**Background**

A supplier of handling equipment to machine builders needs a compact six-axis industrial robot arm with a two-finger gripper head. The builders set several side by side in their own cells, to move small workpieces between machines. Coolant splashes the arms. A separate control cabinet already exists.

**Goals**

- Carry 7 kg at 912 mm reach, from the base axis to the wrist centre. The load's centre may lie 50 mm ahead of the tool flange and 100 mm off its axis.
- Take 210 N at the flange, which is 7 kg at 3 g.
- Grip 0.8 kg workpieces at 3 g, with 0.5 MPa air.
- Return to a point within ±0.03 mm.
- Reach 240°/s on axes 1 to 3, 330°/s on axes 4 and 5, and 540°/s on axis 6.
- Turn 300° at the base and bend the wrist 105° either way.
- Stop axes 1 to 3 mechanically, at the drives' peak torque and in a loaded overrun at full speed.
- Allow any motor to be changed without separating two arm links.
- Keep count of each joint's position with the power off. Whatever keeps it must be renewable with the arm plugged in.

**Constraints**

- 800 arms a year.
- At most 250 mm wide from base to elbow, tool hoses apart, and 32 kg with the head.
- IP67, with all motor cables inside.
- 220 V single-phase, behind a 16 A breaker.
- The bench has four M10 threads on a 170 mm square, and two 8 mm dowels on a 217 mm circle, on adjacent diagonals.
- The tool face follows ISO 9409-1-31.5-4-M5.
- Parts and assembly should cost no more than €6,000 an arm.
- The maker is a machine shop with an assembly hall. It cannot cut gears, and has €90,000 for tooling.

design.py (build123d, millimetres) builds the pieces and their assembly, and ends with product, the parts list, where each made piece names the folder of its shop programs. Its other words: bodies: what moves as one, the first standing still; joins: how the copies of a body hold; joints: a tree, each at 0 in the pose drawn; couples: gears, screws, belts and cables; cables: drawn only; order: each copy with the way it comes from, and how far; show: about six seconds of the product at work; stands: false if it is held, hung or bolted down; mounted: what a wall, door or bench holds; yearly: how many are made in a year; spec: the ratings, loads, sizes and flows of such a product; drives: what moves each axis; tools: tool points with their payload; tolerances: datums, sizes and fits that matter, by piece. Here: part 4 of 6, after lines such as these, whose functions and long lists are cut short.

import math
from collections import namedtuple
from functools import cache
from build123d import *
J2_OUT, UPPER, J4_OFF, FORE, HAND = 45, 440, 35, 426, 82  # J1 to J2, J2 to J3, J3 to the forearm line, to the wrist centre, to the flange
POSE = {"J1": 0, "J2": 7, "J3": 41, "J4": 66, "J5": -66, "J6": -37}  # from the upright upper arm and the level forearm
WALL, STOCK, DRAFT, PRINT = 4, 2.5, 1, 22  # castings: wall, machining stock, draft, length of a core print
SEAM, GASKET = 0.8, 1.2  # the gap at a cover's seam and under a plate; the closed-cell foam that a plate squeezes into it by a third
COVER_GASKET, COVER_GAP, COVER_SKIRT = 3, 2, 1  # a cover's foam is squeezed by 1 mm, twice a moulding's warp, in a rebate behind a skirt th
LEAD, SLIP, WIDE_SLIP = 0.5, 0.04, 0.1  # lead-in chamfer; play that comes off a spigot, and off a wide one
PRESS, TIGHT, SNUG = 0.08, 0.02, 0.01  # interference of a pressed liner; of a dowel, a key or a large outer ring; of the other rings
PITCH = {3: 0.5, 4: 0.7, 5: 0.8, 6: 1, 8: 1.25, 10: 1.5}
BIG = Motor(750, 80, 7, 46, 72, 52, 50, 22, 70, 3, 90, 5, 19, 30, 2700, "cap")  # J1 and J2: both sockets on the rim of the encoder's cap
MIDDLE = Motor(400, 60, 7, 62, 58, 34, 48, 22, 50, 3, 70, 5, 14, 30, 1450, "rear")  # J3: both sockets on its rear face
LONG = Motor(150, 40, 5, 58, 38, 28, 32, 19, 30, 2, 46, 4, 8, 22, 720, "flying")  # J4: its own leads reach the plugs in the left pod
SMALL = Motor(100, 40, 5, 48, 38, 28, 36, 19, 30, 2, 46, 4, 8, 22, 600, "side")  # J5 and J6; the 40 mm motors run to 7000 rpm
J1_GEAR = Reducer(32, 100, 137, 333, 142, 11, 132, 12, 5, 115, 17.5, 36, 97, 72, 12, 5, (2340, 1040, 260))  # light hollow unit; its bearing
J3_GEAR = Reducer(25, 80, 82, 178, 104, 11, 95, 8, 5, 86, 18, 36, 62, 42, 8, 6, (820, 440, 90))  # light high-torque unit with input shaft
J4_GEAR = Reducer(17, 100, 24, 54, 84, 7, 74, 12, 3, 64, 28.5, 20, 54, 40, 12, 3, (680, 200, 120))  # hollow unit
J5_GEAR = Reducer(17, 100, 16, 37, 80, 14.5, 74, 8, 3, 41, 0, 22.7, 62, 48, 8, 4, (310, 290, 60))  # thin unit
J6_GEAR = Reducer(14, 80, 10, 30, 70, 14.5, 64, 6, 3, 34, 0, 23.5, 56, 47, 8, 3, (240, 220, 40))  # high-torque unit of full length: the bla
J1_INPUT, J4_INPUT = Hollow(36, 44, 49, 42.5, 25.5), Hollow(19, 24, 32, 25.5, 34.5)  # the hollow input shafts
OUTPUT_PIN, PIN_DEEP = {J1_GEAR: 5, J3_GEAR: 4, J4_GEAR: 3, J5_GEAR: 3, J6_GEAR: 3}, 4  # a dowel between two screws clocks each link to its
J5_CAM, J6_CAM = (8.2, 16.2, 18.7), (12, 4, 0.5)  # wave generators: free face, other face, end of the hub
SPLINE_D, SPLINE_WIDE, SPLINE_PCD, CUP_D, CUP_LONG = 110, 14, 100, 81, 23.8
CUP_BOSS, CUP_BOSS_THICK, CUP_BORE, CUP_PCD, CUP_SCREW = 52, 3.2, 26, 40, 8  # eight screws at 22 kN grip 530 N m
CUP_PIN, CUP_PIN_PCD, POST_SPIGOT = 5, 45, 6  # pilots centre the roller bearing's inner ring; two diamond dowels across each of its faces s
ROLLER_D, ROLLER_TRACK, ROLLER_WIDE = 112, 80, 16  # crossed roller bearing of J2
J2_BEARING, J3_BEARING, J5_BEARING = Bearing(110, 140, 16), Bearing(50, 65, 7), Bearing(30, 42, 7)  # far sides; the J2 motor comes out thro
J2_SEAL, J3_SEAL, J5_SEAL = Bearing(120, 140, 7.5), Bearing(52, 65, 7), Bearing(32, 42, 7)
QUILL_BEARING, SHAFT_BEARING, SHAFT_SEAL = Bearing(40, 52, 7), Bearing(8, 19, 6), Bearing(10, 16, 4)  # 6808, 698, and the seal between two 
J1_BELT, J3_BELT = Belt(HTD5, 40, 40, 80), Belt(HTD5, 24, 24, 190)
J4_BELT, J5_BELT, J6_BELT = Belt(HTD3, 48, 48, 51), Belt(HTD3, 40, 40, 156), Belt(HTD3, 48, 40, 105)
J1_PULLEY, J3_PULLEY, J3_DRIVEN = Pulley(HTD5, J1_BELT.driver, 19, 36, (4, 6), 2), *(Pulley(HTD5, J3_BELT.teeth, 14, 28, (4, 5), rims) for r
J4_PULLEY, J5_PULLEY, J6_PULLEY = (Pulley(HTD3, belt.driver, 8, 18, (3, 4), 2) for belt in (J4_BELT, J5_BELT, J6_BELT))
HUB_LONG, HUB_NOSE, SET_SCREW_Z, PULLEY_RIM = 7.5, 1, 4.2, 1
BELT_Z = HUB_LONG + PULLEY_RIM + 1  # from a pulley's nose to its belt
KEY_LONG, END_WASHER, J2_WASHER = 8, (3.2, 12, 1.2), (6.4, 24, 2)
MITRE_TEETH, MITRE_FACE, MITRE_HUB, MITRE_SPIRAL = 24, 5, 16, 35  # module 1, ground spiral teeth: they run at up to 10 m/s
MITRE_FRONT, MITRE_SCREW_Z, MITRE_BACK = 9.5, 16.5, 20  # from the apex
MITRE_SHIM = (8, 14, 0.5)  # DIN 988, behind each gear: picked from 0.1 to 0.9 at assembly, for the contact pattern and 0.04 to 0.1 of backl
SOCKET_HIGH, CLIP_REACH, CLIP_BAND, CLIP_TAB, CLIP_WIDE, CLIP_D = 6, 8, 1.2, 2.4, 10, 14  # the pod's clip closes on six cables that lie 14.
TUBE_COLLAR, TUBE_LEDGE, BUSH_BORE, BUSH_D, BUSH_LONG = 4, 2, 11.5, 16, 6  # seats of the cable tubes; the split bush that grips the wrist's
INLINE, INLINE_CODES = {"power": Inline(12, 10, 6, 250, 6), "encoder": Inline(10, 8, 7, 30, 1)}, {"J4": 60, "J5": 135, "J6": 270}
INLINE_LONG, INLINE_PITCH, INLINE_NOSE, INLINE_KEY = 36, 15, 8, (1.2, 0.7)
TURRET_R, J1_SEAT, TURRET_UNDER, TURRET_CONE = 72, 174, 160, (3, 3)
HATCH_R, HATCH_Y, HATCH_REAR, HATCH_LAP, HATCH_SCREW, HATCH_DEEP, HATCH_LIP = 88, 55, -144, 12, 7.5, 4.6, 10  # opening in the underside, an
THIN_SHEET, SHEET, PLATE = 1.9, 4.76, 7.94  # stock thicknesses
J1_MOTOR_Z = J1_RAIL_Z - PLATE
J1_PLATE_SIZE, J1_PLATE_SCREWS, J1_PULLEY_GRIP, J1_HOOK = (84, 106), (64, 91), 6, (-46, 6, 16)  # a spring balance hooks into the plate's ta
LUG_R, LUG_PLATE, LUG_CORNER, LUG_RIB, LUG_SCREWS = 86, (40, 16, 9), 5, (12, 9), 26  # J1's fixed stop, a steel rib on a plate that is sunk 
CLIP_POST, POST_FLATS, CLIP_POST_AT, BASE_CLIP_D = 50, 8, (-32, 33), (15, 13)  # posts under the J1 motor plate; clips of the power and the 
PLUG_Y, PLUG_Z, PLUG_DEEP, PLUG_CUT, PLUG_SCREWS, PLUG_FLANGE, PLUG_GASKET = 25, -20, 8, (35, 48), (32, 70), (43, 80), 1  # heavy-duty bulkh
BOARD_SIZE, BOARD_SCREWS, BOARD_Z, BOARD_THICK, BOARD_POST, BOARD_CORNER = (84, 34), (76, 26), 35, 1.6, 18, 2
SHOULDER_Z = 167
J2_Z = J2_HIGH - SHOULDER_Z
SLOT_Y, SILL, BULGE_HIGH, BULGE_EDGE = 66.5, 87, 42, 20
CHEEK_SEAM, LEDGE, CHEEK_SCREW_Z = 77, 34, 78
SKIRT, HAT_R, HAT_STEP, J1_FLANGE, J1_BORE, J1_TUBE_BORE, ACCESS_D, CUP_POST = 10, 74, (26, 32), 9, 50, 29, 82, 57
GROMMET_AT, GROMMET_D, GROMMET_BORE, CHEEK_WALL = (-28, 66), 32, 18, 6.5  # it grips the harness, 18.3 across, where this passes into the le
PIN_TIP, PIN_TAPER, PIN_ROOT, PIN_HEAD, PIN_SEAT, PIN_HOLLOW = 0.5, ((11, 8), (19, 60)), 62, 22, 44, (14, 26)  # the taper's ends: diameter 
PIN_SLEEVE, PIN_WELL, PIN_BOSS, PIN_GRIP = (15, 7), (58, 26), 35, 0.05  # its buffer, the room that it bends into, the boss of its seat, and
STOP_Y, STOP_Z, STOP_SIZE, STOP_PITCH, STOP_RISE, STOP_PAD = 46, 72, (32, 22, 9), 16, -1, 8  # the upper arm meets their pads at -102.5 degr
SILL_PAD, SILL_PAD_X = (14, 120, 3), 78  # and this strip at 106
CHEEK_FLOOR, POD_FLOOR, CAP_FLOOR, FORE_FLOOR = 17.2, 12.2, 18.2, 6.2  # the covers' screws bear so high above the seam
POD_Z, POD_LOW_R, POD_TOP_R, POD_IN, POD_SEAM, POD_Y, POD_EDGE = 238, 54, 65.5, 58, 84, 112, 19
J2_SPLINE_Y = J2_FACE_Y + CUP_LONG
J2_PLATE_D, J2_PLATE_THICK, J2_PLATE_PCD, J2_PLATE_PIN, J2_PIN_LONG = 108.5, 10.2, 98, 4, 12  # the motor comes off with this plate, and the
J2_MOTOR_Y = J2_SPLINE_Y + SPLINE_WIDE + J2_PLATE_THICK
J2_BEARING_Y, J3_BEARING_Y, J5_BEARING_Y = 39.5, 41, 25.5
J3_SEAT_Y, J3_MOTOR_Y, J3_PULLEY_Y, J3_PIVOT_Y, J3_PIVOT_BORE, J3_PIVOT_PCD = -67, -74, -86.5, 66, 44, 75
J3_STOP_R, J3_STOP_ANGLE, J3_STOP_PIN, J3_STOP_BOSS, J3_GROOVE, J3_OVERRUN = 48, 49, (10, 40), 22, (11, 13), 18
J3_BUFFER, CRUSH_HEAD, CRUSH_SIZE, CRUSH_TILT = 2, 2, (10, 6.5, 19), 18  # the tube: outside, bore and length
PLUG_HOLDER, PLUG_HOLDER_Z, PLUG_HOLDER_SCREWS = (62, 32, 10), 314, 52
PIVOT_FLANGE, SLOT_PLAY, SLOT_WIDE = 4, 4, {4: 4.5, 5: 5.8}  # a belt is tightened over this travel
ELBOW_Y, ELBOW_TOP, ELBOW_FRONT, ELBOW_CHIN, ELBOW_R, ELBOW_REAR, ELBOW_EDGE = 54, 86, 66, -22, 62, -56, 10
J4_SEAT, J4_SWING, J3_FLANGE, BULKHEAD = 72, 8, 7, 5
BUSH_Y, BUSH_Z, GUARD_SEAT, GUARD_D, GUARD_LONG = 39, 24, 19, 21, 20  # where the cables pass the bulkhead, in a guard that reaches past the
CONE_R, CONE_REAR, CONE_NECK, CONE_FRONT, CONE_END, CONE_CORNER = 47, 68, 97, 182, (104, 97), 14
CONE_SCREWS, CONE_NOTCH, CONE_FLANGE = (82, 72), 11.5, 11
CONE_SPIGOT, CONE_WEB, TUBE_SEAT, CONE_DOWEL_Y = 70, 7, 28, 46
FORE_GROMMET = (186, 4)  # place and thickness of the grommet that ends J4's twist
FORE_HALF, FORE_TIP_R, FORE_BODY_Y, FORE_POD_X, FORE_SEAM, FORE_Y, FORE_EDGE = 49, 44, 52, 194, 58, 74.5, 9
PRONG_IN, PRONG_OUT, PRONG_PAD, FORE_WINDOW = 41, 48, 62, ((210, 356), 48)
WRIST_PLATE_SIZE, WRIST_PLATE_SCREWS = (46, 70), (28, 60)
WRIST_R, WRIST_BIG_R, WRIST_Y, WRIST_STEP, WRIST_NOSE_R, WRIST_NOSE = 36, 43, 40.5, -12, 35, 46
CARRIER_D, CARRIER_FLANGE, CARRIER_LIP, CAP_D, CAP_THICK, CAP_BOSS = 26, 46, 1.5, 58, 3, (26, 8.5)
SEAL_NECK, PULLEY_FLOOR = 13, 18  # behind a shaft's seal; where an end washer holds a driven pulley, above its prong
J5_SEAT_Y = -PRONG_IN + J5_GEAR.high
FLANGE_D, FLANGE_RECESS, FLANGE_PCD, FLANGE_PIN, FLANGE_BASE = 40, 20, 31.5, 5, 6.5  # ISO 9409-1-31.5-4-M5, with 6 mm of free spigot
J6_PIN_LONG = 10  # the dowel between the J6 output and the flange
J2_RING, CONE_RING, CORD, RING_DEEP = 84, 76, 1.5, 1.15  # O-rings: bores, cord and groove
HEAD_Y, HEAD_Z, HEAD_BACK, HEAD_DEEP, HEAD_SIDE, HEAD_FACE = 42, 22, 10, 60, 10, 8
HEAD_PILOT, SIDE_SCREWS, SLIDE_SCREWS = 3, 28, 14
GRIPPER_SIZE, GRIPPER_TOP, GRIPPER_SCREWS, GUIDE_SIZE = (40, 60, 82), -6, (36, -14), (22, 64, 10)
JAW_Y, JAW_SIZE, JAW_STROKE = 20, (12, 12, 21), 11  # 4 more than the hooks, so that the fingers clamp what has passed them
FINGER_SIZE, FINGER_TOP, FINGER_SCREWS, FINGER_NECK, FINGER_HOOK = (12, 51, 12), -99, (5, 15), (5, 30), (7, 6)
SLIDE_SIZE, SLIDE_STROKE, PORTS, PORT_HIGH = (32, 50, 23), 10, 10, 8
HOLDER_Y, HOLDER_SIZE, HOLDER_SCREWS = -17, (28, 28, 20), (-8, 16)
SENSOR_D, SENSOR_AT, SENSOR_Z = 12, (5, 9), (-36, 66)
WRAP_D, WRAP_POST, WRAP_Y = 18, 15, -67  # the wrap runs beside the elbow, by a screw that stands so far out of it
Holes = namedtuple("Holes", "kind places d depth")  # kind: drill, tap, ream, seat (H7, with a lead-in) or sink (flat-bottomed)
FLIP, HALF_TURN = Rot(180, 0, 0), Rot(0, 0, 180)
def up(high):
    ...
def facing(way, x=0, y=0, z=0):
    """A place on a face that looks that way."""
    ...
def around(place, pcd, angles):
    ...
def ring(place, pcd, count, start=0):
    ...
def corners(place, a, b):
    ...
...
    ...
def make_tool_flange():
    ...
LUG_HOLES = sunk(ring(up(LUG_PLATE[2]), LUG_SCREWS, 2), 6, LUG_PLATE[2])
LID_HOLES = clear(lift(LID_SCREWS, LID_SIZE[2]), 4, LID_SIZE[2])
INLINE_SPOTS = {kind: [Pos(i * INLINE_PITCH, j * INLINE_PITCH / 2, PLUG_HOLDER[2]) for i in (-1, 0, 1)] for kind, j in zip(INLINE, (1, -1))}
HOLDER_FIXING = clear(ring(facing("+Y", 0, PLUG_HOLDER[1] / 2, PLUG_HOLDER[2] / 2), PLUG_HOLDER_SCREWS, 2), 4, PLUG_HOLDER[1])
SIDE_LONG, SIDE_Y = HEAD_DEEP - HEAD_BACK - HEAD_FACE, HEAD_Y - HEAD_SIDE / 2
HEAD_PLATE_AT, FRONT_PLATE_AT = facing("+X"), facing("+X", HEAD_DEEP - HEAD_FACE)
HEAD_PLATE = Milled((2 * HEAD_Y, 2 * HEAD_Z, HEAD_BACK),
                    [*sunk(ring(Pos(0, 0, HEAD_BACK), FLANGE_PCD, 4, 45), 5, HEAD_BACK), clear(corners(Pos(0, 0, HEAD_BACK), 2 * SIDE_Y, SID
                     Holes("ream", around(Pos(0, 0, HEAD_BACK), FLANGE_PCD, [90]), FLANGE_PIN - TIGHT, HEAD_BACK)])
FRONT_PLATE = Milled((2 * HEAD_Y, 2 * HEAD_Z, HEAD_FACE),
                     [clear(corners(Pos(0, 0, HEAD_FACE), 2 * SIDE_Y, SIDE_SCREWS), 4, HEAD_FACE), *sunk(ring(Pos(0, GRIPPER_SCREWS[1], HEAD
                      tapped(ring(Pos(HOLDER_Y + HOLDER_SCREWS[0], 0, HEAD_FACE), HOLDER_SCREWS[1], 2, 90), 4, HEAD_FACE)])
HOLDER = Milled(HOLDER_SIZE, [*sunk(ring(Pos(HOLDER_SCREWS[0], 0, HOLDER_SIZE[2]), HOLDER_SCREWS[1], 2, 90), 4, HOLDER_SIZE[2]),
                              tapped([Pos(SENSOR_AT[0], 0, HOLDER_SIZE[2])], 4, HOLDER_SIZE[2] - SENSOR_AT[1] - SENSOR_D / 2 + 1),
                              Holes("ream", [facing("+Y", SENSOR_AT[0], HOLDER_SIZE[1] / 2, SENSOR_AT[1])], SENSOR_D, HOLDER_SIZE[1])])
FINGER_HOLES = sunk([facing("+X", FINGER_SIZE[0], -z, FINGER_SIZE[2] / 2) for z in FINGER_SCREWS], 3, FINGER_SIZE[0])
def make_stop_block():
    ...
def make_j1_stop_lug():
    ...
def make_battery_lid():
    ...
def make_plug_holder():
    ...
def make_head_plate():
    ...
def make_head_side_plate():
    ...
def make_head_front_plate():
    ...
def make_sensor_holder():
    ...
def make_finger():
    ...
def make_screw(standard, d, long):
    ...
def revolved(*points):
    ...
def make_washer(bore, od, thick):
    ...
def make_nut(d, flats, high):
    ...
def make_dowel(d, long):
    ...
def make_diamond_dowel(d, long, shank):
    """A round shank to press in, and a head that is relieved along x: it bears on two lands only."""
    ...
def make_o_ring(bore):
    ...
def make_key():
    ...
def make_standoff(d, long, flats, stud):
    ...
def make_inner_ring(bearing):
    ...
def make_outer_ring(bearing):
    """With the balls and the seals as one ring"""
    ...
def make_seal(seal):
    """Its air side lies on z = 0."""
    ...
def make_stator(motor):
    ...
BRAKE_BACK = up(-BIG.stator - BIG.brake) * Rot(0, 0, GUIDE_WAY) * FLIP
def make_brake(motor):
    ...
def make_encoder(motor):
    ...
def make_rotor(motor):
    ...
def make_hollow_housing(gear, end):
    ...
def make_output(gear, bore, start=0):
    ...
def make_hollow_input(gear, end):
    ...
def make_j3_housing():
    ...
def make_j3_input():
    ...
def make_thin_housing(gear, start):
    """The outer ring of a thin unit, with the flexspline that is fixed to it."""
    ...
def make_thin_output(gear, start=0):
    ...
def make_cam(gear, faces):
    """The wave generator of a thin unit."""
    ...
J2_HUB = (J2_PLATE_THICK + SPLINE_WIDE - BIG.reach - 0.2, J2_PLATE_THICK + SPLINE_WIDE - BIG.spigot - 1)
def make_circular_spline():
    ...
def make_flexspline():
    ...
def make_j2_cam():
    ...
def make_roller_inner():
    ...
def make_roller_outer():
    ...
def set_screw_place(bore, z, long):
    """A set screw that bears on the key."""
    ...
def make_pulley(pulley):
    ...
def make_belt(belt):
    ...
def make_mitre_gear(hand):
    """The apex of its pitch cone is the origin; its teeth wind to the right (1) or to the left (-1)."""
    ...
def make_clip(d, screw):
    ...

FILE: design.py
def make_bush(bore, d, long):
    """Its collar lies on z = 0; its shank is a little over its hole."""
    return revolved((bore, -long), (d + 0.3, -long, LEAD), (d + 0.3, 0), (d + 3, 0), (d + 3, 2), (bore, 2))


def make_forearm_grommet():
    return revolved((BUSH_BORE, 0), (CONE_SPIGOT + 0.3, 0, LEAD), (CONE_SPIGOT + 0.3, FORE_GROMMET[1], LEAD), (BUSH_BORE, FORE_GROMMET[1]))


def coded_nose(size, code, play=0, mode=Mode.ADD):
    """A plug's nose with its two keys, or the room for it."""
    d, (wide, proud) = size.plug - 2 + play, INLINE_KEY
    rounds([Location()], d, INLINE_NOSE, mode)
    bricks(around(Location(), d, (0, code)), (2 * proud, wide + play, INLINE_NOSE), mode)


def make_inline_coupler(kind, axis):
    """The fixed half, with the latch in its collar; its barrel is a little over its hole in the holder."""
    half, d, seat_z = INLINE_LONG / 2, INLINE[kind].coupler + PRESS / 2, PLUG_HOLDER[2] / 2
    with BuildPart() as coupler:
        revolve(half_section((0, -half), (d - 2, -half, 1), (d - 2, -seat_z - 2), (d, -seat_z - 2, LEAD), (d, seat_z), (d + 2, seat_z), (d + 2, INLINE_NOSE), (0, INLINE_NOSE)), Axis.Z)
        coded_nose(INLINE[kind], INLINE_CODES[axis], WIDE_SLIP, Mode.SUBTRACT)
    return coupler.part


def make_inline_plug(kind, axis):
    """The free half has no collar, so that it passes the J4 tube and the guard."""
    half, d = INLINE_LONG / 2, INLINE[kind].plug
    with BuildPart() as plug:
        revolve(half_section((0, INLINE_NOSE), (d, INLINE_NOSE, 0.3), (d, half, 1), (0, half)), Axis.Z)
        coded_nose(INLINE[kind], INLINE_CODES[axis])
    return plug.part


def make_pin_sleeve():
    d, long = PIN_SLEEVE
    return make_washer(PIN_TAPER[0][0] - 0.3, d, long)


def make_j3_buffer():
    return revolved((0, -J3_BUFFER), (CRUSH_D, -J3_BUFFER, LEAD), (CRUSH_D, 0), (0, 0))


def make_access_plug():
    """Its shank is a little over its hole, and its lip snaps under the wall."""
    d = ACCESS_D + 0.6
    return revolved((0, 1.5), (d + 8, 1.5, 1), (d + 8, 0), (d, 0), (d, -WALL), (d + 2, -WALL), (d - 2, -WALL - 2.5), (d - 5, -WALL - 2.5), (d - 5, 0), (0, 0))


def make_base_socket(rows):
    """A heavy-duty bulkhead housing of size 6B with its pin insert and locking lever."""
    wide, long = PLUG_CUT
    with BuildPart() as housing:
        with BuildSketch():
            RectangleRounded(*PLUG_FLANGE, 4)
        extrude(amount=3)
        with BuildSketch():
            RectangleRounded(wide + 5, long + 12, 4)
        extrude(amount=26)
        bricks([Pos(0, 0, 12)], (wide - 2, long + 2, 14), Mode.SUBTRACT)
        bricks([Pos(0, 0, -PLUG_DEEP)], (wide - 1, long - 2, PLUG_DEEP))
        rounds([Pos(x, 7 * k - 3.5 * (rows - 1), 12) for x in (-10.5, -3.5, 3.5, 10.5) for k in range(rows)], 1.6, 9)
        bricks([Pos(wide / 2 - 2, long / 2 - 2, 12)], (3, 7, 14))  # its key
        bricks([Pos(0, long / 2 + 7, 16)], (20, 4, 14))
        cut_holes(clear(corners(Pos(0, 0, 3), *PLUG_SCREWS), 4, 3))
    return housing.part


def make_socket_gasket():
    with BuildPart() as sheet:
        with BuildSketch():
            RectangleRounded(*PLUG_FLANGE, 4)
            RectangleRounded(*PLUG_CUT, 2, mode=Mode.SUBTRACT)
        extrude(amount=PLUG_GASKET)
        cut_holes(clear(corners(Pos(0, 0, PLUG_GASKET), *PLUG_SCREWS), 4, PLUG_GASKET))
    return sheet.part


def make_earth_tag():
    with BuildPart() as tag:
        with BuildSketch():
            Circle(4.25)
            Rectangle(10, 3.4, align=(Align.MIN, Align.CENTER))
            Circle(2.15, mode=Mode.SUBTRACT)
        extrude(amount=0.8)
        rounds([facing("+X", 7, 0, 2)], 3.8, 5)
    return tag.part


GRIPPER_X = HEAD_DEEP - HEAD_FACE - GRIPPER_SIZE[0] / 2
GUIDE_LOW = GRIPPER_TOP - GRIPPER_SIZE[2] - GUIDE_SIZE[2]
GRIPPER_THREADS = Holes("sink", [facing("+X", GRIPPER_SIZE[0] / 2, s * GRIPPER_SCREWS[0] / 2, GRIPPER_SCREWS[1]) for s in (1, -1)], 4, 12)
JAW_THREADS = Holes("sink", [facing("+Y", 0, JAW_Y + JAW_SIZE[1] / 2, FINGER_TOP - z) for z in FINGER_SCREWS], 3, 9)
SLIDE_THREADS = Holes("sink", ring(facing("-Z"), SLIDE_SCREWS, 2, 90), 4, 7.2)


def make_gripper_body():
    deep, wide, high = GRIPPER_SIZE
    with BuildPart() as body:
        with BuildSketch(Plane.XY.offset(GRIPPER_TOP)):
            RectangleRounded(deep, wide, 2)
            with GridLocations(deep, wide / 2 - 6, 2, 2):  # grooves for the position switches, clear of the screws
                Rectangle(8, 4, mode=Mode.SUBTRACT)
        extrude(amount=-high)
        bricks([Pos(0, 0, GUIDE_LOW)], GUIDE_SIZE)
        rounds(ring(Pos(0, 0, GRIPPER_TOP), PORTS, 2), 8, PORT_HIGH)  # push-in fittings
        for side in (1, -1):  # each jaw's way
            middle = side * (JAW_Y - JAW_STROKE / 2)
            bricks([Pos(0, middle, GUIDE_LOW)], (JAW_SIZE[0] + 0.1, JAW_SIZE[1] + JAW_STROKE, 3), Mode.SUBTRACT)
            bricks([Pos(0, middle, GUIDE_LOW + 3)], (JAW_SIZE[0] + 4.1, JAW_SIZE[1] + JAW_STROKE, 5), Mode.SUBTRACT)
        cut_holes(GRIPPER_THREADS, Holes("sink", [facing("+X", deep / 2, s * GRIPPER_SCREWS[0] / 2, GRIPPER_TOP - high + z) for s in (1, -1) for z in (9, 33)], 5.5, 8))
    return body.part


def make_gripper_jaw():
    deep, wide, high = JAW_SIZE
    with BuildPart() as jaw:
        bricks([Pos(0, JAW_Y, GUIDE_LOW - high)], (deep, wide, high + 4))
        bricks([Pos(0, JAW_Y, GUIDE_LOW + 3.05)], (deep + 4, wide, 4.9))
        cut_holes(JAW_THREADS)
    return jaw.part


def make_slide_body():
    """An air slide table, seen from the face that it is screwed on; its table goes down along -y."""
    wide, long, high = SLIDE_SIZE
    with BuildPart() as body:
        bricks([Location()], (wide, long, high - 8))
        rounds(ring(facing("+Y", 0, long / 2, 7), PORTS, 2), 8, PORT_HIGH)  # push-in elbows
        bricks([Pos(0, -SLIDE_STROKE / 2, high - 11)], (10.1, 30 + SLIDE_STROKE, 3), Mode.SUBTRACT)
        bricks([Pos(0, -SLIDE_STROKE / 2, high - 15)], (16.1, 30 + SLIDE_STROKE, 4), Mode.SUBTRACT)
        cut_holes(SLIDE_THREADS)
    return body.part


def make_slide_table():
    wide, long, high = SLIDE_SIZE
    with BuildPart() as table:
        bricks([Pos(0, -3, high - 7.9)], (wide - 4, long + 6, 7.9))
        bricks([Pos(0, -long / 2 - 3.5, 2)], (wide - 4, 5, high - 2))
        bricks([Pos(0, 0, high - 12)], (10, 30, 5))
        bricks([Pos(0, 0, high - 14.95)], (16, 30, 3.9))
        nose = facing("-Y", 0, -long / 2 - 6, high / 2)
        rounds([nose], 8, 3)
        rounds([nose], 4, 8)
        rounds(corners(Pos(0, 0, high), wide - 16, long - 24), 5.5, 3)
    return table.part


def make_sensor():
    low, high = SENSOR_Z
    return revolved((0, low), (8, low), (8, low + 8), (SENSOR_D - SLIP, low + 8, 1), (SENSOR_D - SLIP, high, LEAD), (0, high))

BASE = Rot(0, 0, -90)
SHOULDER = BASE * Pos(0, 0, SHOULDER_Z) * Rot(0, 0, POSE["J1"])
ARM = SHOULDER * Pos(J2_OUT, 0, J2_Z) * Rot(0, POSE["J2"], 0)
ELBOW = ARM * Pos(0, 0, UPPER) * Rot(0, POSE["J3"], 0)
FOREARM = ELBOW * Pos(0, 0, J4_OFF) * Rot(POSE["J4"], 0, 0)
WRIST = FOREARM * Pos(FORE, 0, 0) * Rot(0, POSE["J5"], 0)
FLANGE = WRIST * Pos(HAND, 0, 0) * Rot(POSE["J6"], 0, 0)

SPLINE = ARM * facing("+Y", y=J2_SPLINE_Y)
CUP = SHOULDER * CUP_AT * up(ROLLER_WIDE + CUP_LONG)
CLAMP, J2_PLATE_AT = CUP * up(CUP_BOSS_THICK - CUP_LONG), SPLINE * up(SPLINE_WIDE)
GEAR = {"J1": BASE * J1_AT, "J3": ARM * J3_AT, "J4": ELBOW * J4_AT, "J5": WRIST * J5_AT, "J6": WRIST * J6_AT}
OUTPUT = {"J1": SHOULDER * up(J1_SEAT - SHOULDER_Z), "J3": ELBOW * facing("+Y", y=J3_SEAT_Y), "J4": FOREARM * facing("+X", J4_SEAT),
          "J5": FOREARM * facing("-Y", FORE, J5_SEAT_Y), "J6": FLANGE * facing("+X", WRIST_NOSE - HAND)}
MOTORS = {"J1": (BIG, BASE * J1_MOTOR_AT), "J2": (BIG, ARM * facing("-Y", y=J2_MOTOR_Y) * HALF_TURN), "J3": (MIDDLE, ARM * J3_MOTOR_AT),
          "J4": (LONG, ELBOW * J4_MOTOR_AT), "J5": (SMALL, FOREARM * J5_MOTOR_AT), "J6": (SMALL, FOREARM * J6_MOTOR_AT)}
MOTOR = {axis: place for axis, (_, place) in MOTORS.items()}
WRIST_AXES = ("J4", "J5", "J6")
J1_INPUT_PULLEY = GEAR["J1"] * up(-J1_INPUT.out - J1_PULLEY_GRIP)
QUILL_AT = GEAR["J4"] * up(-J4_INPUT.out) * FLIP
CAP, CROSS = FOREARM * J5_CAP_AT, FOREARM * J6_SLEEVE_AT
J6_INPUT = GEAR["J6"] * Rot(0, 0, 180 / MITRE_TEETH + POSE["J5"])  # a tooth of its mitre gear faces a gap of the other's
MITRES = [CROSS * up(-PRONG_OUT), J6_INPUT * up(-WRIST_NOSE)]
PULLEYS = {"J1 motor": (J1_PULLEY, MOTOR["J1"] * up(J1_SEAT - J1_INPUT.out - J1_PULLEY_GRIP + 1 - BELT_Z - J1_MOTOR_Z)),
           "J3 motor": (J3_PULLEY, MOTOR["J3"] * up(J3_MOTOR_Y - J3_PULLEY_Y)), "J3 input": (J3_DRIVEN, GEAR["J3"] * up(J3_PULLEY_Y - J3_SEAT_Y) * FLIP),
           **{f"{axis} motor": (kind, MOTOR[axis] * up(CAP_THICK)) for axis, kind in zip(WRIST_AXES, (J4_PULLEY, J5_PULLEY, J6_PULLEY))}}
PULLEY = {name: place for name, (_, place) in PULLEYS.items()}
BELTS = {"J1": (J1_BELT, 180), "J3": (J3_BELT, 90), "J4": (J4_BELT, 180), "J5": (J5_BELT, 180), "J6": (J6_BELT, 0)}  # the way from the motor to the other pulley
BELT = {axis: PULLEY[f"{axis} motor"] * Rot(0, 0, way) * up(BELT_Z) for axis, (_, way) in BELTS.items()}
J2_FAR, J3_FAR, J5_FAR = ARM * facing("+Y", y=J2_BEARING_Y), ELBOW * facing("+Y", y=J3_BEARING_Y), WRIST * facing("+Y", y=J5_BEARING_Y)
QUILL_FAR = ELBOW * J4_BACK * up(-QUILL_BEARING.wide)
SHIELD_AT = ELBOW * facing("-X", ELBOW_REAR + QUILL_SEAT, 0, J4_OFF) * HALF_TURN  # its open side looks at the J3 reducer
SHAFT_BEARINGS = [at * up(z) for at, (low, high) in ((CAP, J5_SPAN), (CROSS, CROSS_SPAN), (GEAR["J6"], J6_SPAN)) for z in (low, high - SHAFT_BEARING.wide)]
KEYS = [at * p for at, piece in ((CAP, J5_SHAFT), (CROSS, CROSS_SHAFT), (J6_INPUT, J6_SHAFT)) for p in key_places(piece)]
END_WASHERS = [CAP * up(J5_END) * FLIP, J6_INPUT * up(J6_END), CAP * up(PULLEY_FLOOR), CROSS * up(PULLEY_FLOOR)]
SHAFT_SEALS = [at * up(seal_floor(span)) * FLIP for at, span in ((CAP, J5_SPAN), (CROSS, CROSS_SPAN))]
DOWEL = {axis: output_pin(OUTPUT[axis] * up(gear.high - PIN_DEEP) * Rot(0, 0, FLANGE_TURN * (axis == "J6")), gear, 0).places[0]
         for axis, gear in zip(GEAR, (J1_GEAR, J3_GEAR, J4_GEAR, J5_GEAR, J6_GEAR))}
J2_PINS = [J2_PLATE_AT * p * up(J2_PIN_LONG - J2_PLATE_THICK - PIN_DEEP) * FLIP for p in J2_PLATE.holes[2].places]
DOWELS = {"J1 output": (OUTPUT_PIN[J1_GEAR], 12, [DOWEL["J1"]]), "J3 output": (OUTPUT_PIN[J3_GEAR], 10, [DOWEL["J3"]]), "J4 output": (OUTPUT_PIN[J4_GEAR], 10, [DOWEL["J4"]]),
          "J5 output": (OUTPUT_PIN[J5_GEAR], 14, [DOWEL["J5"]]), "J2": (J2_PLATE_PIN, J2_PIN_LONG, J2_PINS[:1])}
DIAMONDS = {"Post": (CUP_PIN, 16, SHOULDER_HOLES["post pins"].depth, [SHOULDER * p * up(-SHOULDER_HOLES["post pins"].depth) for p in SHOULDER_HOLES["post pins"].places]),
            "Cup": (CUP_PIN, 14, CLAMP_FLANGE, [CLAMP * p * FLIP for p in CUP_CLAMP.holes[1].places]),
            "J2 diamond": (J2_PLATE_PIN, J2_PIN_LONG, J2_PIN_LONG - PIN_DEEP, J2_PINS[1:]),
            "J6 output": (OUTPUT_PIN[J6_GEAR], J6_PIN_LONG, J6_PIN_LONG - PIN_DEEP, [DOWEL["J6"] * up(J6_PIN_LONG) * FLIP])}  # size, length and shank; each waist lies along the radius
J2_CAM = SPLINE * HALF_TURN
GUIDE = MOTOR["J2"] * BRAKE_BACK
SQUEEZE, COVER_SQUEEZE = (GASKET - SEAM) / 2, COVER_GASKET - COVER_GAP
BOTTOM = BASE * up(HATCH_DEEP - THIN_SHEET)
PANEL = BASE * PANEL_AT
BOARD, LID = PANEL * Pos(0, BOARD_Z, -BOARD_POST - BOARD_THICK) * HALF_TURN, PANEL * LID_SPOT * up(SHEET)
EARTHS = [BASE * BASE_EARTH_AT, SHOULDER * CHEEK_EARTH_AT]
STOP_PIN_AT, STOP_BLOCKS = SHOULDER * Pos(0, -LUG_R), [SHOULDER * p * Pos(0, STOP_RISE) for p in STOPS_AT]
STOP_PADS = [p * facing("+Y", 0, STOP_SIZE[1] / 2, STOP_SIZE[2] / 2) for p in STOP_BLOCKS]
J3_BUFFERS = [ELBOW * J3_LEFT * p * facing("+X", J3_BUFFER, 0, CRUSH_D / 2 - J3_GROOVE[1]) for p in J3_POCKETS]
INLINE_AT = ARM * PLUG_HOLDER_AT * Rot(90, 0, 0) * Pos(0, PLUG_HOLDER[1] / 2, -PLUG_HOLDER[2] / 2)
INLINE_PLUGS = {(kind, axis): INLINE_AT * p * up(-PLUG_HOLDER[2] / 2) for kind, spots in INLINE_SPOTS.items() for axis, p in zip(WRIST_AXES, spots)}
ARM_SIDES, FORE_SIDES = [ARM, ARM * HALF_TURN], [FOREARM, FOREARM * FLIP]
CLIPS = [ARM * POD_CLIP_AT, FLANGE * Pos(HEAD_BACK + SIDE_LONG / 2, -SIDE_Y, HEAD_Z) * HALF_TURN]
CLIP_POSTS = [BASE * facing("-Z", CLIP_POST_AT[0], s * CLIP_POST_AT[1], J1_MOTOR_Z) * Rot(0, 0, -90 * s) for s in (1, -1)]
BASE_CLIPS = lift(CLIP_POSTS, CLIP_POST)
J4_TUBE_AT = facing("+X", J4_OUT + TUBE_COLLAR)
GUARD = ELBOW * ELBOW_HOLES["cable hole"].places[0]
SLIDES = [FLANGE * facing("+Y", HEAD_BACK + SIDE_LONG / 2, HEAD_Y) * HALF_TURN, FLANGE * facing("-Y", HEAD_BACK + SIDE_LONG / 2, -HEAD_Y)]
FRONT, GRIPPER = FLANGE * FRONT_PLATE_AT, FLANGE * Pos(GRIPPER_X, 0, 0)
JAWS = [GRIPPER, GRIPPER * HALF_TURN]
FINGERS = [jaw * facing("+X", -FINGER_SIZE[2] / 2, JAW_Y + JAW_SIZE[1] / 2, FINGER_TOP) for jaw in JAWS]
HOLDER_AT = FRONT * Pos(HOLDER_Y, 0, HEAD_FACE)
SENSOR = HOLDER_AT * facing("+Y", SENSOR_AT[0], 0, SENSOR_AT[1])


def on(link, holes, grip=0):
    """The places of the screws in a pattern of holes, with what they clamp under their heads."""
    return [link * p * up(grip) for p in holes.places]


def motor_screws(axis):
    motor, place = MOTORS[axis]
    return ring(place * up(-motor.ear) * FLIP, motor.pcd, 4, 45)


def cap_screw(d, long, places):
    return "ISO4762", d, long, places


def set_screw(d, long, places):
    return "ISO4026", d, long, places


M4_WASHER, M5_WASHER, EARTH_WASHER = (4.3, 9, 0.8), (5.3, 10, 1), (4.3, 8, 0.5)
J1_PLATE_WASHERS, J3_PLATE_WASHERS = on(BASE, BASE_HOLES["rail screws"], PLATE), on(ARM, ARM_HOLES["plate screws"], PLATE)
WRIST_PLATE_WASHERS = [p for axis in WRIST_AXES for p in corners(MOTOR[axis] * up(SHEET), *WRIST_PLATE_SCREWS)]
# Cap screws are class 12.9. They and the board's posts are set with a sealing thread locker, which also closes the holes that go through. The covers' screws are stainless and go in dry, outside the gaskets;
# the earth screws go in dry too, in holes that lie wholly inside. The metal faces of reducers, bearing rings, pivots and the J2 motor take flange sealant. Neither is drawn
SCREWS = {
    "J1 reducer screw": cap_screw(J1_GEAR.screw, 20, on(BASE, BASE_HOLES["reducer screws"], J1_GEAR.flange)),
    "J1 stop screw": cap_screw(6, 12, on(BASE * LUG_AT, LUG_HOLES[0], -6.5)),
    "J1 pulley screw": cap_screw(3, 10, on(J1_INPUT_PULLEY, INPUT_PULLEY.holes[0])),
    "J1 motor screw": cap_screw(5, 14, motor_screws("J1")),
    "J1 plate screw": cap_screw(5, 16, lift(J1_PLATE_WASHERS, M5_WASHER[2])),
    "J1 output screw": cap_screw(J1_GEAR.out_screw, 16, ring(SHOULDER * up(J1_OUT + J1_FLANGE), J1_GEAR.out_pcd, J1_GEAR.out_screws)),
    "Bottom plate screw": ("ISO7380", 4, 8, on(BASE, BASE_HOLES["bottom plate screws"], THIN_SHEET)),
    "Panel screw": cap_screw(4, 10, on(BASE, BASE_HOLES["panel screws"], SHEET)),
    "Socket screw": cap_screw(4, 8, [PANEL * p * up(SHEET + SEAM + 3) for p in PLUG_HOLES]),
    "Lid screw": cap_screw(4, 10, on(LID, LID_HOLES)),
    "Earth screw": cap_screw(4, 6, lift(EARTHS, 0.8 + EARTH_WASHER[2])),
    "Base clip screw": cap_screw(5, 10, lift(BASE_CLIPS, CLIP_TAB)),
    "Board screw": cap_screw(3, 6, corners(BOARD * FLIP, *BOARD_SCREWS)),
    "Cup screw": cap_screw(CUP_SCREW, 40, on(CLAMP, CUP_CLAMP.holes[0])),
    "Spline screw": cap_screw(5, 50, around(J2_PLATE_AT, SPLINE_PCD, SPLINE_ANGLES)),
    "Short spline screw": cap_screw(5, 25, ring(J2_PLATE_AT, SPLINE_PCD, 4)),
    "J2 plate screw": cap_screw(5, 20, on(J2_PLATE_AT, J2_PLATE.holes[0])),
    "Guide screw": cap_screw(3, 10, on(GUIDE, J2_GUIDE.holes[0])),
    "J2 motor screw": cap_screw(5, 12, motor_screws("J2")),
    "J2 end screw": cap_screw(6, 16, [J2_CAM * up(J2_HUB[0] - J2_WASHER[2]) * FLIP]),
    "J2 pivot screw": cap_screw(4, 10, on(SHOULDER, SHOULDER_HOLES["pivot screws"], PIVOT_FLANGE)),
    "J2 grease plug": set_screw(8, 10, on(SHOULDER, SHOULDER_HOLES["grease plug"])),
    "Barrel plug": set_screw(6, 6, on(ARM, ARM_HOLES["grease plug"], -0.2)),
    "Stop block screw": cap_screw(5, 16, on(SHOULDER, SHOULDER_HOLES["block screws"], STOP_SIZE[2])),
    "Shoulder cover screw": cap_screw(4, 25, on(SHOULDER, SHOULDER_HOLES["cover screws"], CHEEK_FLOOR)),
    "Clip screw": cap_screw(4, 8, lift(CLIPS, CLIP_TAB)),
    "Plug holder screw": cap_screw(4, 40, on(INLINE_AT, HOLDER_FIXING)),
    "J3 reducer screw": cap_screw(5, 20, on(ARM, ARM_HOLES["reducer screws"], J3_GEAR.flange)),
    "J3 output screw": cap_screw(6, 16, ring(ELBOW * facing("+Y", y=J3_OUT + J3_FLANGE), J3_GEAR.out_pcd, J3_GEAR.out_screws)),
    "J3 motor screw": cap_screw(5, 14, motor_screws("J3")),
    "J3 plate screw": cap_screw(5, 16, lift(J3_PLATE_WASHERS, M5_WASHER[2])),
    "J3 pivot screw": cap_screw(4, 12, on(ARM, ARM_HOLES["pivot screws"], PIVOT_FLANGE)),
    "Arm cover screw": cap_screw(4, 20, [p for side in ARM_SIDES for p in on(side, ARM_HOLES["right cover screws"], POD_FLOOR)]),
    "J4 reducer screw": cap_screw(3, 12, on(ELBOW, ELBOW_HOLES["reducer screws"], J4_GEAR.flange)),
    "Quill screw": cap_screw(3, 8, ring(QUILL_AT * up(QUILL_GRIP), J4_INPUT.pcd, 6)),
    "J4 output screw": cap_screw(3, 12, ring(FOREARM * facing("+X", J4_OUT + CONE_WEB), J4_GEAR.out_pcd, J4_GEAR.out_screws)),
    "Elbow cap screw": cap_screw(4, 25, on(ELBOW, ELBOW_HOLES["cap screws"], CAP_FLOOR)),
    "Wrap screw": cap_screw(8, 25, [ELBOW * BOSSES[3] * up(WRAP_POST)]),
    "Elbow plug": set_screw(6, 6, on(ELBOW, ELBOW_HOLES["test plug"], -0.2)),
    "Cone plug": set_screw(5, 5, on(FOREARM, CONE_HOLES["grease plug"], -0.2)),
    "Cone screw": cap_screw(6, 20, on(FOREARM, FORE_HOLES["cone screws"], CONE_FLANGE)),
    "Wrist motor screw": cap_screw(4, 10, [p for axis in WRIST_AXES for p in motor_screws(axis)]),
    "Wrist plate screw": cap_screw(4, 12, lift(WRIST_PLATE_WASHERS, M4_WASHER[2])),
    "J5 reducer screw": cap_screw(3, 20, on(WRIST, WRIST_HOLES["J5 screws"], J5_GEAR.flange)),
    "J5 output screw": cap_screw(4, 16, on(CAP, J5_CAP.holes[0])),
    "Sleeve screw": cap_screw(3, 10, on(CROSS, SLEEVE.holes[0])),
    "End screw": cap_screw(3, 8, lift(END_WASHERS, END_WASHER[2])),
    "J6 reducer screw": cap_screw(3, 20, on(WRIST, WRIST_HOLES["J6 screws"], J6_GEAR.flange)),
    "Wrist grease plug": set_screw(6, 6, on(WRIST, WRIST_HOLES["grease plug"]) + on(WRIST, WRIST_HOLES["outlet plug"])),
    "Forearm cover screw": cap_screw(3, 12, [p for side in FORE_SIDES for p in on(side, FORE_HOLES["right cover screws"], FORE_FLOOR)]),
    "Flange screw": cap_screw(3, 8, on(OUTPUT["J6"] * up(J6_GEAR.high), TOOL_FLANGE.holes[0], -3.5)),
    "Mitre set screw": set_screw(3, 3, [gear * set_screw_place(SHAFT_BEARING.bore, MITRE_SCREW_Z, 3) for gear in MITRES]),
    **{f"{name} set screw": set_screw(*kind.screw, [place * set_screw_place(kind.bore, SET_SCREW_Z, kind.screw[1])]) for name, (kind, place) in PULLEYS.items()},
    "Head screw": cap_screw(5, 10, on(FLANGE * HEAD_PLATE_AT, HEAD_PLATE.holes[0], -5.5)),
    "Side plate screw": cap_screw(4, 16, on(FLANGE * HEAD_PLATE_AT * up(HEAD_BACK) * FLIP, HEAD_PLATE.holes[2])),
    "Front plate screw": cap_screw(4, 16, on(FRONT, FRONT_PLATE.holes[0])),
    "Gripper screw": cap_screw(4, 12, on(FRONT, FRONT_PLATE.holes[1], -4.5)),

    "Slide screw": cap_screw(4, 12, [p for slide in SLIDES for p in on(slide, SLIDE_THREADS, HEAD_SIDE - 4.5)]),  # sunk, so that the gripper passes their heads
    "Holder screw": cap_screw(4, 20, on(HOLDER_AT, HOLDER.holes[0], -4.5)),
    "Sensor set screw": set_screw(4, 5, on(HOLDER_AT, HOLDER.holes[2], -SLIP / 2)),
    "Finger screw": cap_screw(3, 16, [p for finger in FINGERS for p in on(finger, FINGER_HOLES[0], -3.5)]),
}


def screws(name):
    *size, places = SCREWS[name]
    return [place * make_screw(*size) for place in places]


def dowels(name):
    *size, places = DOWELS[name]
    return [place * make_dowel(*size) for place in places]


def diamonds(name):
    *size, places = DIAMONDS[name]
    return [place * make_diamond_dowel(*size) for place in places]


if __name__ == "__main__":
    arm_cover, arm_gasket, forearm_cover, forearm_gasket = make_arm_cover(), make_arm_gasket(), make_forearm_cover(), make_forearm_gasket()
    assembly = Compound(children=[
        BASE * make_base(),  # Base-1
        BOTTOM * make_bottom_plate(),  # Bottom plate-1
        BOTTOM * up(THIN_SHEET - SQUEEZE) * make_bottom_gasket(),  # Bottom gasket-1
        PANEL * make_panel(),  # Connector panel-1
        PANEL * up(-SEAM - SQUEEZE) * make_panel_gasket(),  # Panel gasket-1
        *[PANEL * p * up(SHEET + (SEAM - PLUG_GASKET) / 2) * make_socket_gasket() for p in PLUG_SPOTS],  # Socket gasket
        PANEL * PLUG_SPOTS[0] * up(SHEET + SEAM) * make_base_socket(5),  # Power socket-1
        PANEL * PLUG_SPOTS[1] * up(SHEET + SEAM) * make_base_socket(6),  # Signal socket-1
        *[p * make_earth_tag() for p in EARTHS],  # Earth terminal
        *[p * up(0.8) * make_washer(*EARTH_WASHER) for p in EARTHS],  # Earth washer
        *[PANEL * p * FLIP * make_standoff(3, BOARD_POST, 5.5, 4) for p in BOARD_SPOTS],  # Board post
        BOARD * make_battery_board(),  # Battery board-1
        LID * make_battery_lid(),  # Battery lid-1
        LID * up(-SQUEEZE) * make_lid_gasket(),  # Lid gasket-1
        BASE * LUG_AT * make_j1_stop_lug(),  # J1 stop lug-1
        GEAR["J1"] * make_hollow_housing(J1_GEAR, J1_INPUT),  # J1 reducer housing-1
        OUTPUT["J1"] * make_output(J1_GEAR, J1_INPUT.shaft + 0.1),  # J1 reducer output-1
        GEAR["J1"] * make_hollow_input(J1_GEAR, J1_INPUT),  # J1 reducer input-1
        J1_INPUT_PULLEY * make_j1_input_pulley(),  # J1 input pulley-1
        MOTOR["J1"] * HALF_TURN * make_j1_motor_plate(),  # J1 motor plate-1
        MOTOR["J1"] * make_stator(BIG),  # J1 stator-1
        MOTOR["J1"] * make_rotor(BIG),  # J1 rotor-1
        MOTOR["J1"] * make_brake(BIG),  # J1 brake-1
        MOTOR["J1"] * make_encoder(BIG),  # J1 encoder-1
        PULLEY["J1 motor"] * make_pulley(J1_PULLEY),  # J1 motor pulley-1
        BELT["J1"] * make_belt(J1_BELT),  # J1 belt-1
        *[p * make_standoff(5, CLIP_POST, POST_FLATS, 7) for p in CLIP_POSTS],  # Clip post
        BASE_CLIPS[0] * make_clip(BASE_CLIP_D[0], 5),  # Power clip-1
        BASE_CLIPS[1] * make_clip(BASE_CLIP_D[1], 5),  # Encoder clip-1

        SHOULDER * make_shoulder(),  # Shoulder-1
        SHOULDER * up(J1_OUT + TUBE_COLLAR) * make_j1_cable_tube(),  # J1 cable tube-1
        SHOULDER * up(SILL) * make_access_plug(),  # Access plug-1
        *dowels("J1 output"),  # J1 output dowel
        STOP_PIN_AT * make_j1_stop_pin(),  # J1 stop pin-1
        STOP_PIN_AT * up(PIN_TIP) * make_pin_sleeve(),  # J1 buffer-1
        *[p * make_stop_block() for p in STOP_BLOCKS],  # Stop block
        *[p * make_stop_pad() for p in STOP_PADS],  # Stop pad
        SHOULDER * Pos(SILL_PAD_X, 0, SILL) * make_sill_pad(),  # Sill pad-1
        SHOULDER * CHEEK_GROMMET_AT * make_bush(GROMMET_BORE, GROMMET_D, CHEEK_WALL),  # Cheek grommet-1
        SHOULDER * make_shoulder_cover(),  # Shoulder cover-1
        SHOULDER * facing("-Y", y=CHEEK_SEAM + COVER_GAP) * make_shoulder_gasket(),  # Shoulder gasket-1
        SHOULDER * CUP_AT * make_roller_inner(),  # J2 roller inner ring-1
        SPLINE * up(-CUP_LONG - ROLLER_WIDE) * make_roller_outer(),  # J2 roller outer ring-1
        *diamonds("Post"),  # Post dowel
        *diamonds("Cup"),  # Cup dowel
        *dowels("J2"),  # J2 dowel
        *diamonds("J2 diamond"),  # J2 diamond dowel
        SPLINE * make_circular_spline(),  # J2 circular spline-1
        CUP * make_flexspline(),  # J2 flexspline-1
        J2_CAM * make_j2_cam(),  # J2 wave generator-1
        J2_CAM * up(J2_HUB[0]) * FLIP * make_washer(*J2_WASHER),  # J2 end washer-1
        CLAMP * make_j2_cup_clamp(),  # J2 cup clamp-1
        J2_PLATE_AT * make_j2_motor_plate(),  # J2 motor plate-1
        SPLINE * up(SPLINE_WIDE + RING_DEEP / 2) * make_o_ring(J2_RING),  # J2 O-ring-1
        MOTOR["J2"] * make_stator(BIG),  # J2 stator-1
        MOTOR["J2"] * make_rotor(BIG),  # J2 rotor-1
        MOTOR["J2"] * make_brake(BIG),  # J2 brake-1
        MOTOR["J2"] * make_encoder(BIG),  # J2 encoder-1
        J2_FAR * make_outer_ring(J2_BEARING),  # J2 bearing outer ring-1
        J2_FAR * make_inner_ring(J2_BEARING),  # J2 bearing inner ring-1
        J2_FAR * up(J2_BEARING.wide + J2_SEAL.wide + 0.5) * FLIP * make_seal(J2_SEAL),  # J2 seal-1
        SHOULDER * J2_PIVOT_AT * make_j2_pivot(),  # J2 pivot-1
        GUIDE * make_j2_cable_guide(),  # J2 cable guide-1

        ARM * make_upper_arm(),  # Upper arm-1
        *[side * arm_cover for side in ARM_SIDES],  # Arm cover
        *[side * facing("-Y", y=COVER_SQUEEZE - POD_SEAM) * arm_gasket for side in ARM_SIDES],  # Arm gasket
        GEAR["J3"] * make_j3_housing(),  # J3 reducer housing-1
        OUTPUT["J3"] * make_output(J3_GEAR, MIDDLE.shaft + 3.1),  # J3 reducer output-1
        GEAR["J3"] * make_j3_input(),  # J3 reducer input-1
        PULLEY["J3 input"] * make_pulley(J3_DRIVEN),  # J3 input pulley-1
        MOTOR["J3"] * make_j3_motor_plate(),  # J3 motor plate-1
        MOTOR["J3"] * make_stator(MIDDLE),  # J3 stator-1
        MOTOR["J3"] * make_rotor(MIDDLE),  # J3 rotor-1
        MOTOR["J3"] * make_brake(MIDDLE),  # J3 brake-1
        MOTOR["J3"] * make_encoder(MIDDLE),  # J3 encoder-1
        PULLEY["J3 motor"] * make_pulley(J3_PULLEY),  # J3 motor pulley-1
        BELT["J3"] * make_belt(J3_BELT),  # J3 belt-1
        *[p * make_washer(*M5_WASHER) for p in J1_PLATE_WASHERS + J3_PLATE_WASHERS],  # Plate washer
        J3_FAR * make_outer_ring(J3_BEARING),  # J3 bearing outer ring-1
        J3_FAR * make_inner_ring(J3_BEARING),  # J3 bearing inner ring-1
        J3_FAR * up(J3_BEARING.wide + J3_SEAL.wide + 0.5) * FLIP * make_seal(J3_SEAL),  # J3 seal-1
        ARM * J3_PIVOT_AT * make_j3_pivot(),  # J3 pivot-1
        ARM * J3_STOP_AT * FLIP * make_dowel(*J3_STOP_PIN),  # J3 stop pin-1
        INLINE_AT * make_plug_holder(),  # Plug holder-1
        INLINE_PLUGS["power", "J4"] * make_inline_coupler("power", "J4"),  # J4 power coupler-1
        INLINE_PLUGS["power", "J4"] * make_inline_plug("power", "J4"),  # J4 power plug-1
        INLINE_PLUGS["encoder", "J4"] * make_inline_coupler("encoder", "J4"),  # J4 encoder coupler-1
        INLINE_PLUGS["encoder", "J4"] * make_inline_plug("encoder", "J4"),  # J4 encoder plug-1
        INLINE_PLUGS["power", "J5"] * make_inline_coupler("power", "J5"),  # J5 power coupler-1
        INLINE_PLUGS["power", "J5"] * make_inline_plug("power", "J5"),  # J5 power plug-1
        INLINE_PLUGS["encoder", "J5"] * make_inline_coupler("encoder", "J5"),  # J5 encoder coupler-1
        INLINE_PLUGS["encoder", "J5"] * make_inline_plug("encoder", "J5"),  # J5 encoder plug-1
        INLINE_PLUGS["power", "J6"] * make_inline_coupler("power", "J6"),  # J6 power coupler-1
        INLINE_PLUGS["power", "J6"] * make_inline_plug("power", "J6"),  # J6 power plug-1
        INLINE_PLUGS["encoder", "J6"] * make_inline_coupler("encoder", "J6"),  # J6 encoder coupler-1
        INLINE_PLUGS["encoder", "J6"] * make_inline_plug("encoder", "J6"),  # J6 encoder plug-1
        CLIPS[0] * make_clip(CLIP_D, 4),  # Harness clip-1

        ELBOW * make_elbow(),  # Elbow-1
        *dowels("J3 output"),  # J3 output dowel
        *[p * make_j3_buffer() for p in J3_BUFFERS],  # J3 buffer
        *[p * make_j3_crush_tube() for p in J3_BUFFERS],  # J3 crush tube
        GUARD * make_j4_cable_guard(),  # J4 cable guard-1
        GUARD * up(GUARD_LONG) * make_bush(BUSH_BORE, BUSH_D, BUSH_LONG),  # Cable bush-1
        ELBOW * make_elbow_cap(),  # Elbow cap-1
        ELBOW * CAP_AT * up(-COVER_SQUEEZE) * make_elbow_gasket(),  # Elbow gasket-1
        ELBOW * BOSSES[3] * make_nut(8, 13, 6.8),  # Wrap nut-1
        GEAR["J4"] * make_hollow_housing(J4_GEAR, J4_INPUT),  # J4 reducer housing-1
        OUTPUT["J4"] * make_output(J4_GEAR, J4_INPUT.shaft + 0.1),  # J4 reducer output-1
        GEAR["J4"] * make_hollow_input(J4_GEAR, J4_INPUT),  # J4 reducer input-1
        SHIELD_AT * make_j4_quill_shield(),  # J4 quill shield-1
        QUILL_AT * make_j4_quill(),  # J4 quill-1
        QUILL_FAR * make_outer_ring(QUILL_BEARING),  # Quill bearing outer ring-1
        QUILL_FAR * make_inner_ring(QUILL_BEARING),  # Quill bearing inner ring-1
        *[MOTOR[axis] * make_wrist_motor_plate() for axis in WRIST_AXES],  # Wrist motor plate
        *[p * make_washer(*M4_WASHER) for p in WRIST_PLATE_WASHERS],  # Wrist plate washer
        MOTOR["J4"] * make_stator(LONG),  # J4 stator-1
        MOTOR["J4"] * make_rotor(LONG),  # J4 rotor-1
        MOTOR["J4"] * make_brake(LONG),  # J4 brake-1
        MOTOR["J4"] * make_encoder(LONG),  # J4 encoder-1
        PULLEY["J4 motor"] * make_pulley(J4_PULLEY),  # J4 motor pulley-1
        BELT["J4"] * make_belt(J4_BELT),  # J4 belt-1

        FOREARM * make_cone(),  # Forearm cone-1
        FOREARM * J4_TUBE_AT * make_j4_cable_tube(),  # J4 cable tube-1
        *dowels("J4 output"),  # J4 output dowel
        FOREARM * facing("+X", FORE_GROMMET[0]) * make_forearm_grommet(),  # Forearm grommet-1
        FOREARM * facing("+X", CONE_FRONT - RING_DEEP / 2) * make_o_ring(CONE_RING),  # Cone O-ring-1
        FOREARM * CONE_HOLES["dowel"].places[0] * up(-5) * make_dowel(4, 8),  # Cone dowel-1
        FOREARM * make_forearm(),  # Forearm-1
        *[side * forearm_cover for side in FORE_SIDES],  # Forearm cover
        *[side * facing("-Y", y=COVER_SQUEEZE - FORE_SEAM) * forearm_gasket for side in FORE_SIDES],  # Forearm gasket
        MOTOR["J5"] * make_stator(SMALL),  # J5 stator-1
        MOTOR["J5"] * make_rotor(SMALL),  # J5 rotor-1
        MOTOR["J5"] * make_brake(SMALL),  # J5 brake-1
        MOTOR["J5"] * make_encoder(SMALL),  # J5 encoder-1
        PULLEY["J5 motor"] * make_pulley(J5_PULLEY),  # J5 motor pulley-1
        BELT["J5"] * make_belt(J5_BELT),  # J5 belt-1
        CAP * make_wrist_pulley(),  # J5 input pulley-1
        CAP * make_j5_input_cap(),  # J5 input cap-1
        *dowels("J5 output"),  # J5 output dowel
        CAP * make_j5_input_shaft(),  # J5 input shaft-1
        GEAR["J5"] * make_thin_housing(J5_GEAR, 22.5),  # J5 reducer housing-1
        OUTPUT["J5"] * make_thin_output(J5_GEAR),  # J5 reducer output-1
        OUTPUT["J5"] * make_cam(J5_GEAR, J5_CAM),  # J5 wave generator-1
        MOTOR["J6"] * make_stator(SMALL),  # J6 stator-1
        MOTOR["J6"] * make_rotor(SMALL),  # J6 rotor-1
        MOTOR["J6"] * make_brake(SMALL),  # J6 brake-1
        MOTOR["J6"] * make_encoder(SMALL),  # J6 encoder-1
        PULLEY["J6 motor"] * make_pulley(J6_PULLEY),  # J6 motor pulley-1
        BELT["J6"] * make_belt(J6_BELT),  # J6 belt-1
        CROSS * make_wrist_pulley(),  # J6 cross pulley-1
        CROSS * make_j5_sleeve(),  # J5 sleeve-1
        CROSS * make_j6_cross_shaft(),  # J6 cross shaft-1

        WRIST * make_wrist(),  # Wrist-1
        J5_FAR * make_outer_ring(J5_BEARING),  # J5 bearing outer ring-1
        J5_FAR * make_inner_ring(J5_BEARING),  # J5 bearing inner ring-1
        J5_FAR * up(J5_BEARING.wide + J5_SEAL.wide + 0.5) * FLIP * make_seal(J5_SEAL),  # J5 seal-1
        MITRES[0] * make_mitre_gear(-1),  # Left-hand mitre gear-1
        MITRES[1] * make_mitre_gear(1),  # Right-hand mitre gear-1
        *[p * up(MITRE_BACK) * make_washer(*MITRE_SHIM) for p in MITRES],  # Mitre shim
        *[p * make_outer_ring(SHAFT_BEARING) for p in SHAFT_BEARINGS],  # Shaft bearing outer ring
        *[p * make_inner_ring(SHAFT_BEARING) for p in SHAFT_BEARINGS],  # Shaft bearing inner ring
        *[p * make_seal(SHAFT_SEAL) for p in SHAFT_SEALS],  # Shaft seal
        *[p * make_key() for p in KEYS],  # Key
        *[p * make_washer(*END_WASHER) for p in END_WASHERS],  # End washer
        GEAR["J6"] * make_j6_carrier(),  # J6 carrier-1
        J6_INPUT * make_j6_input_shaft(),  # J6 input shaft-1
        GEAR["J6"] * make_thin_housing(J6_GEAR, 30),  # J6 reducer housing-1
        OUTPUT["J6"] * make_thin_output(J6_GEAR, FLANGE_TURN),  # J6 reducer output-1
        J6_INPUT * make_cam(J6_GEAR, J6_CAM),  # J6 wave generator-1
        OUTPUT["J6"] * up(J6_GEAR.high) * make_tool_flange(),  # Tool flange-1
        *diamonds("J6 output"),  # J6 output dowel

        FLANGE * HEAD_PLATE_AT * Pos(0, FLANGE_PCD / 2, -7) * make_dowel(FLANGE_PIN, 12),  # Flange pin-1
        FLANGE * HEAD_PLATE_AT * make_head_plate(),  # Head plate-1
        *[p * make_head_side_plate() for p in lift(SLIDES, -HEAD_SIDE)],  # Head side plate
        FRONT * make_head_front_plate(),  # Head front plate-1
        *[p * make_slide_body() for p in SLIDES],  # Slide body
        *[p * make_slide_table() for p in SLIDES],  # Slide table
        GRIPPER * make_gripper_body(),  # Gripper body-1
        *[p * make_gripper_jaw() for p in JAWS],  # Gripper jaw
        *[p * make_finger() for p in FINGERS],  # Finger
        HOLDER_AT * make_sensor_holder(),  # Sensor holder-1
        SENSOR * make_sensor(),  # Sensor-1
        CLIPS[1] * make_clip(WRAP_D, 4),  # Wrap clip-1

        *screws("J1 reducer screw"),  # J1 reducer screw
        *screws("J1 stop screw"),  # J1 stop screw
        *screws("J1 pulley screw"),  # J1 pulley screw
        *screws("J1 motor screw"),  # J1 motor screw
        *screws("J1 plate screw"),  # J1 plate screw
        *screws("J1 output screw"),  # J1 output screw
        *screws("Bottom plate screw"),  # Bottom plate screw
        *screws("Panel screw"),  # Panel screw
        *screws("Socket screw"),  # Socket screw
        *screws("Lid screw"),  # Lid screw
        *screws("Earth screw"),  # Earth screw
        *screws("Base clip screw"),  # Base clip screw
        *screws("Board screw"),  # Board screw
        *screws("Cup screw"),  # Cup screw
        *screws("Spline screw"),  # Spline screw
        *screws("Short spline screw"),  # Short spline screw
        *screws("J2 plate screw"),  # J2 plate screw
        *screws("Guide screw"),  # Guide screw
        *screws("J2 motor screw"),  # J2 motor screw
        *screws("J2 end screw"),  # J2 end screw
        *screws("J2 pivot screw"),  # J2 pivot screw
        *screws("J2 grease plug"),  # J2 grease plug
        *screws("Barrel plug"),  # Barrel plug
        *screws("Stop block screw"),  # Stop block screw
        *screws("Shoulder cover screw"),  # Shoulder cover screw
        *screws("Clip screw"),  # Clip screw
        *screws("Plug holder screw"),  # Plug holder screw
        *screws("J3 reducer screw"),  # J3 reducer screw
        *screws("J3 output screw"),  # J3 output screw
        *screws("J3 motor screw"),  # J3 motor screw
        *screws("J3 plate screw"),  # J3 plate screw
        *screws("J3 pivot screw"),  # J3 pivot screw
        *screws("Arm cover screw"),  # Arm cover screw
        *screws("J4 reducer screw"),  # J4 reducer screw
        *screws("Quill screw"),  # Quill screw
        *screws("J4 output screw"),  # J4 output screw
        *screws("Elbow cap screw"),  # Elbow cap screw
        *screws("Wrap screw"),  # Wrap screw
        *screws("Elbow plug"),  # Elbow plug
        *screws("Cone plug"),  # Cone plug
        *screws("Cone screw"),  # Cone screw
        *screws("Wrist motor screw"),  # Wrist motor screw
        *screws("Wrist plate screw"),  # Wrist plate screw
        *screws("J5 reducer screw"),  # J5 reducer screw
        *screws("J5 output screw"),  # J5 output screw
        *screws("Sleeve screw"),  # Sleeve screw
        *screws("End screw"),  # End screw
        *screws("J6 reducer screw"),  # J6 reducer screw

        *screws("Wrist grease plug"),  # Wrist grease plug
        *screws("Forearm cover screw"),  # Forearm cover screw
        *screws("Flange screw"),  # Flange screw
        *screws("Mitre set screw"),  # Mitre set screw
        *screws("J1 motor set screw"),  # J1 motor set screw
        *screws("J3 motor set screw"),  # J3 motor set screw
        *screws("J3 input set screw"),  # J3 input set screw
        *screws("J4 motor set screw"),  # J4 motor set screw
        *screws("J5 motor set screw"),  # J5 motor set screw
        *screws("J6 motor set screw"),  # J6 motor set screw
        *screws("Head screw"),  # Head screw
        *screws("Side plate screw"),  # Side plate screw
        *screws("Front plate screw"),  # Front plate screw
        *screws("Gripper screw"),  # Gripper screw
        *screws("Slide screw"),  # Slide screw
        *screws("Holder screw"),  # Holder screw
        *screws("Sensor set screw"),  # Sensor set screw
        *screws("Finger screw"),  # Finger screw
    ])


# ---------------------------------------------------------------- the product
def xyz(place):
    return [round(v, 3) for v in place.position]


def way(place):
    return [round(v, 6) for v in Plane(place).z_dir]


def copies(name, first=1, last=None):
    """The copies of a screw, or some of them."""
    return [f"{name}-{k}" for k in range(first, (last or len(SCREWS[name][3])) + 1)]


def one(*names):
    return [name if name.split("-")[-1].isdigit() else f"{name}-1" for name in names]


def made(name, material, finish, folder=None):
    return {name: {"folder": folder or name.lower().replace(" ", "_"), "material": material, "finish": finish}}


def bought(name, material, finish, grams, *holes):
    entry = {"bought": name, "material": material, "finish": finish, "grams": grams}
    if holes:
        entry["threads"] = [{"male": False, "d": d, "pitch": PITCH[d], "from": xyz(p), "to": xyz(p * up(-depth))} for _, places, d, depth in holes for p in places]
    return entry


def standoff(d, long, flats, stud):
    entry = bought(f"hexagon standoff M{d} x {long} + {stud}, male-female, {flats} across flats, steel", "steel", "zinc steel", round(0.006 * flats ** 2 * long, 1),
                   tapped([up(long)], d, min(long - 1, 2.4 * d)))
    entry["threads"].append({"male": True, "d": d, "pitch": PITCH[d], "from": [0, 0, 0], "to": [0, 0, -stud]})
    return entry
